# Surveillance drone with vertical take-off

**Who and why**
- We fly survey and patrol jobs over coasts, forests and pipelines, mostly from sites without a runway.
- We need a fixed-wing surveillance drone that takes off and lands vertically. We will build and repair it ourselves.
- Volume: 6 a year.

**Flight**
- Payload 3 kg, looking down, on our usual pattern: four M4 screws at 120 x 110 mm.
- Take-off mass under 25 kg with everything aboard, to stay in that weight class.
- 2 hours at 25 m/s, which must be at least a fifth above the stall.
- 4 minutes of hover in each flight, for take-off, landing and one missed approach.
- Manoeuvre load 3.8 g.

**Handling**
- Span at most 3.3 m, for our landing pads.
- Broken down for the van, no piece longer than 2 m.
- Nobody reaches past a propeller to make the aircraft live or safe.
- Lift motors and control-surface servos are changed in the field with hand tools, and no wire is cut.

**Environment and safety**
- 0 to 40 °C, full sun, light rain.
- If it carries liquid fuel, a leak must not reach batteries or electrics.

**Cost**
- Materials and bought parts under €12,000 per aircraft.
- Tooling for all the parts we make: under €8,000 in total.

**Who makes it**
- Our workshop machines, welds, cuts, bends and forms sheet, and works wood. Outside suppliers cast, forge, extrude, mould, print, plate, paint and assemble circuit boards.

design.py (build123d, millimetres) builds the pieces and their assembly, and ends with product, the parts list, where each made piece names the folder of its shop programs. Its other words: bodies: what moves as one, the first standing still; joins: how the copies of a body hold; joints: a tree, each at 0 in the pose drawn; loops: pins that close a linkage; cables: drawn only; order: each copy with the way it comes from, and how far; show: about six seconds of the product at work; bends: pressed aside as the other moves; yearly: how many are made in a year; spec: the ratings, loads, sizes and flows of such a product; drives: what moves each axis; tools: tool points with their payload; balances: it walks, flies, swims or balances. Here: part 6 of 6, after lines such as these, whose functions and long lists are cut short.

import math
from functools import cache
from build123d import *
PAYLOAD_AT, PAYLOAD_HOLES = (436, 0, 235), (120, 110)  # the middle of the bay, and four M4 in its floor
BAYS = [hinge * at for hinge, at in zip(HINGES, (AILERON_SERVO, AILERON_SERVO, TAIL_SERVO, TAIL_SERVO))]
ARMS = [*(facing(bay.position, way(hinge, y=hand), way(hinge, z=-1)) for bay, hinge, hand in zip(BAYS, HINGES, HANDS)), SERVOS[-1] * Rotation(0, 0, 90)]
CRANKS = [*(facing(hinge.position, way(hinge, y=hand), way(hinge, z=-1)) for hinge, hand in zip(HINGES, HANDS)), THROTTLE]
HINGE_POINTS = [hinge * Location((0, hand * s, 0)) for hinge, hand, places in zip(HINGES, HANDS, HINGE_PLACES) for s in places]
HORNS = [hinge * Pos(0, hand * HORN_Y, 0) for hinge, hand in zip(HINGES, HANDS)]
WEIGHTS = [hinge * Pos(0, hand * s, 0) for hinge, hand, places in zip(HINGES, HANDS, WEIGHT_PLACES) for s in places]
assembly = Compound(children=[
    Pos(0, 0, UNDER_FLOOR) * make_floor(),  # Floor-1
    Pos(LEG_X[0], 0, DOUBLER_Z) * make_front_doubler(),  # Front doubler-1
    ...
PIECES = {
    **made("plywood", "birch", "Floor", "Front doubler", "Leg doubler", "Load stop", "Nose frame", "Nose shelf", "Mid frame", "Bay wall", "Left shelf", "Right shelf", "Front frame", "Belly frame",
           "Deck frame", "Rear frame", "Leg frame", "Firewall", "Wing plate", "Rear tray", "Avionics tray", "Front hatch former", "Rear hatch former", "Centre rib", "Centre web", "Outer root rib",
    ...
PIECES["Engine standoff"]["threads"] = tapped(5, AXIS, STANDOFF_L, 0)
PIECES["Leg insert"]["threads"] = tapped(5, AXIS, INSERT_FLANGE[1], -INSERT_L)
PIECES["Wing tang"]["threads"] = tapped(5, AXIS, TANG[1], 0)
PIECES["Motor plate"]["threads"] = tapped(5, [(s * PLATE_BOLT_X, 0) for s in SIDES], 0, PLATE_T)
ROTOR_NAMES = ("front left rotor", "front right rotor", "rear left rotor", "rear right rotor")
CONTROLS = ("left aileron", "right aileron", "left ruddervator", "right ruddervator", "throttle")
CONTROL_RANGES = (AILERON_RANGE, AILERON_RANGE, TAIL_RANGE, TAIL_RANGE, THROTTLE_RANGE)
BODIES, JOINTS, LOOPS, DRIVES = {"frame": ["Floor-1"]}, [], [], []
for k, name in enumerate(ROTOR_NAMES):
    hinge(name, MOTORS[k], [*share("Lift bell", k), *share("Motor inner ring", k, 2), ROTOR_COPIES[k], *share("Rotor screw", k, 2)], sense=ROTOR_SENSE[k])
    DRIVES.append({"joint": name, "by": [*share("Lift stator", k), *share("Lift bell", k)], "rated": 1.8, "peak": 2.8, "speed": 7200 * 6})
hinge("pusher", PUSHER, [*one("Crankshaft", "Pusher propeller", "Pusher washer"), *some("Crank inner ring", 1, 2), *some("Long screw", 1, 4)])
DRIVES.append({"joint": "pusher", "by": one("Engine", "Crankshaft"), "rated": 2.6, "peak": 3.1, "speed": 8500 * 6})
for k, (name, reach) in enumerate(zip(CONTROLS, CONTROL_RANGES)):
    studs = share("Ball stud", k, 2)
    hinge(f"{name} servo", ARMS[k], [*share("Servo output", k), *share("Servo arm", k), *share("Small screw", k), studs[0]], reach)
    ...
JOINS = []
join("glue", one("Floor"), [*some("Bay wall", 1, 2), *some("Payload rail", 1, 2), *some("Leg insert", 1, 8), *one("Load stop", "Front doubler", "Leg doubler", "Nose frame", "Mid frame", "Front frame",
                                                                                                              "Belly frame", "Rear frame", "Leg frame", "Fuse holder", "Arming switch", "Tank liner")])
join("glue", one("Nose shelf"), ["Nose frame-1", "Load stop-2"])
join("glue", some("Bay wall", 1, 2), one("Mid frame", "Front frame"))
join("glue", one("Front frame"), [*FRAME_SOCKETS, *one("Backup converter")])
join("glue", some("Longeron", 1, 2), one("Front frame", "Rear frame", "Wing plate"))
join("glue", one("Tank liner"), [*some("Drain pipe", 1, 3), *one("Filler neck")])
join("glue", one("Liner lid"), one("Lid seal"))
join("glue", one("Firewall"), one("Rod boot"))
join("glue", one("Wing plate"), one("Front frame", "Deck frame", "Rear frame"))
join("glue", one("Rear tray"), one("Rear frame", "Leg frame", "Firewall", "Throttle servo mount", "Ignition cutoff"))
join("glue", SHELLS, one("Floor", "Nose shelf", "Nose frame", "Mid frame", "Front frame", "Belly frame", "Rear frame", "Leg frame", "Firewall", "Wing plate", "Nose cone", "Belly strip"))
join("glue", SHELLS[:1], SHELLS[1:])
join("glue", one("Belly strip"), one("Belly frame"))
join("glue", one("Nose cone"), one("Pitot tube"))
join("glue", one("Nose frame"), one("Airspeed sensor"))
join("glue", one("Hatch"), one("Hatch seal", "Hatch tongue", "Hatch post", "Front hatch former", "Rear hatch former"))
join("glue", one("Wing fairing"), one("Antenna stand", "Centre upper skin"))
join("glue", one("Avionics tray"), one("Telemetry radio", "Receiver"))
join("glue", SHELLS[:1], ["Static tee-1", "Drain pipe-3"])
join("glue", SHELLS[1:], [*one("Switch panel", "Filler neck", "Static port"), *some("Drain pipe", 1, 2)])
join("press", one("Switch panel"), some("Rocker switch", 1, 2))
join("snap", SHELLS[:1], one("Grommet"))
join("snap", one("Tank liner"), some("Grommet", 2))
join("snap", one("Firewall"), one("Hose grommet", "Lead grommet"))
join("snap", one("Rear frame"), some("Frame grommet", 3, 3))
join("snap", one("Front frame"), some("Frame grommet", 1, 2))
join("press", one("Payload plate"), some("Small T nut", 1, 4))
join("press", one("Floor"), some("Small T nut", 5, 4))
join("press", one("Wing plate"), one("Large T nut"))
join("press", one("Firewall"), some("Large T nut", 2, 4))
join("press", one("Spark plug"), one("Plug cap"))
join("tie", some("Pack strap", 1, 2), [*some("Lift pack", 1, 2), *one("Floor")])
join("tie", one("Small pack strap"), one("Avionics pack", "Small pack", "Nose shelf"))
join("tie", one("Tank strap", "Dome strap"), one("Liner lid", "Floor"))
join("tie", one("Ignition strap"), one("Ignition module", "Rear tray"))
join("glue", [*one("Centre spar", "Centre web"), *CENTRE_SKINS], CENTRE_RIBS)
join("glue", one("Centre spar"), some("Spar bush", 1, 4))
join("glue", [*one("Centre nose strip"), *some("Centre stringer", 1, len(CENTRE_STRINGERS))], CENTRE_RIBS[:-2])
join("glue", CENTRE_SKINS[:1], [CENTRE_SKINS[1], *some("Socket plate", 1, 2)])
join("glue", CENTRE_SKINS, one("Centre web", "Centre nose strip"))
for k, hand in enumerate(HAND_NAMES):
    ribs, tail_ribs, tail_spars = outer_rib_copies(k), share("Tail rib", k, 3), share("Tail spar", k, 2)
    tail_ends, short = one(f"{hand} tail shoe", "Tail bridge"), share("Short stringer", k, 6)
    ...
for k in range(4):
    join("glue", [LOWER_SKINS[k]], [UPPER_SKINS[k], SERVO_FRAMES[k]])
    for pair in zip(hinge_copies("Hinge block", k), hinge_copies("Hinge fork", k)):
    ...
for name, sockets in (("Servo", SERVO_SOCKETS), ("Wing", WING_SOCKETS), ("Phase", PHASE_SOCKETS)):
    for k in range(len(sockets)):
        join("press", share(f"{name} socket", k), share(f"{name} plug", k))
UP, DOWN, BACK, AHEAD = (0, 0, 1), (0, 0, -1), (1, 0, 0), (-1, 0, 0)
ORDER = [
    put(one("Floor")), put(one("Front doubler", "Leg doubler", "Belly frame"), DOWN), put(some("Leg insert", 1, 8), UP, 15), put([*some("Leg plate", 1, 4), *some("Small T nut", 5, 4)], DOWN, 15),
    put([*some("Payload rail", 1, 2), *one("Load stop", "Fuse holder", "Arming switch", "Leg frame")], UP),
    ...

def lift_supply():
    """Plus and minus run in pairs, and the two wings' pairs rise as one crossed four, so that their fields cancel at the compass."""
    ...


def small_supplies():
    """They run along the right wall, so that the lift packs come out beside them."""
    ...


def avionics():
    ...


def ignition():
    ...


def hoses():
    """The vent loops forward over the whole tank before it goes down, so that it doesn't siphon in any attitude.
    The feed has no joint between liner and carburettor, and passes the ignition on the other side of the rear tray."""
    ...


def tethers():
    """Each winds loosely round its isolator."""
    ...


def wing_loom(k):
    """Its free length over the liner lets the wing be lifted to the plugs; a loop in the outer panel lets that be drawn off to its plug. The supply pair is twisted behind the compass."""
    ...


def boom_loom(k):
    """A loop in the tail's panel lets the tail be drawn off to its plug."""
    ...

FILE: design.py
# Rails
# Lift, 44.4 V, 84 A in hover and 220 A for seconds: Lift pack-1 and -2 in series, plus through Main fuse, minus through Arming switch (opened by Key switch, the stop
#   of all four rotors); from their rear studs a pair to each Wing socket in the front frame (42 A, 110 A peak), through the wing to the two Wing sockets under it, and from each
#   plug to one Speed controller (80 A), whose three phase wires reach its Lift stator through a Phase socket. The controllers brake the rotors; they sense the angle from the windings.
#   A thin lead brings the plus to Arming switch, which reports voltage and current to Flight computer.
# Avionics, 7.2 V, 2.5 A in cruise (6 hours, twice the fuel) and 19 A with all servos stalled: Avionics pack through Avionics fuse to an ideal diode on Power board. If that pack
#   sags, opens or shorts, the diode shuts, and Backup converter (20 A) feeds the board from the lift packs through diodes of its own. Behind both, a transistor is held off by
#   Rocker switch-1. The board gives each of the five Servos, Camera and Flight computer a resetting fuse and two pins of its own. The computer feeds Satellite antenna, Airspeed sensor,
#   Receiver, Telemetry radio, Ignition cutoff and the sensors in Arming switch at 5 V, each through a current limiter, and gives Camera only its shutter signal.
#   Each Signal socket in the front frame carries aileron and ruddervator, and the signals of two controllers.
# Ignition, 7.2 V, 0.8 A (4 hours): Small pack through Ignition fuse, Rocker switch-2 and Ignition cutoff (open unless Flight computer holds it, the stop of the pusher)
#   to Ignition module, with the Hall sensor's lead and the plug lead.
CABLES = [*lift_supply(), *small_supplies(), *avionics(), *ignition(), *hoses(), *tethers(), *(cable for k in (0, 1) for loom in (wing_loom, boom_loom) for cable in loom(k))]


def spin(turns, lift=True, push=False):
    return {**({name: 360 * turns for name in ROTOR_NAMES} if lift else {}), **({"pusher": 360 * turns} if push else {})}


def steer(roll, pitch, throttle):
    return {f"{name} servo": part * reach for name, reach, part in zip(CONTROLS, CONTROL_RANGES, (roll, roll, pitch, -pitch, throttle))}


product = {
    "name": "Twin-boom VTOL surveillance aircraft",
    "yearly": 6,
    "pieces": PIECES,
    "bodies": BODIES,
    "joins": JOINS,
    "joints": JOINTS,
    "loops": LOOPS,
    "drives": DRIVES,
    "tools": [{"on": "Floor-1", "at": list(PAYLOAD_AT), "payload_kg": 3}],
    "bends": [["Rod boot-1", "Throttle rod-1"]],
    "balances": True,
    "cables": CABLES,
    "order": ORDER,
    "show": [
        {"move": steer(1, 1, -1), "seconds": 0.8},
        {"move": steer(-1, -1, -1), "seconds": 1},
        {"move": {**steer(0, 0, 0), **spin(3)}, "seconds": 1.5, "steady": True},
        {"move": {**steer(0, 0.5, 1), **spin(6), **spin(3, False, True)}, "seconds": 1.5, "steady": True},
        {"move": {**steer(0.6, 0, 0), **spin(6, False, True)}, "seconds": 1.2, "steady": True},
    ],
    "spec": {
        "grams": 17500,  # estimated: 22 kg at take-off, less fuel and the rest of the payload
        "volts": 44.4,
        "loads": [*({"on": stator, "newtons": 100, "way": UP} for stator in ("Lift stator-1", "Lift stator-3")), {"on": "Engine-1", "newtons": 100, "way": AHEAD}],  # full thrust
    },
}
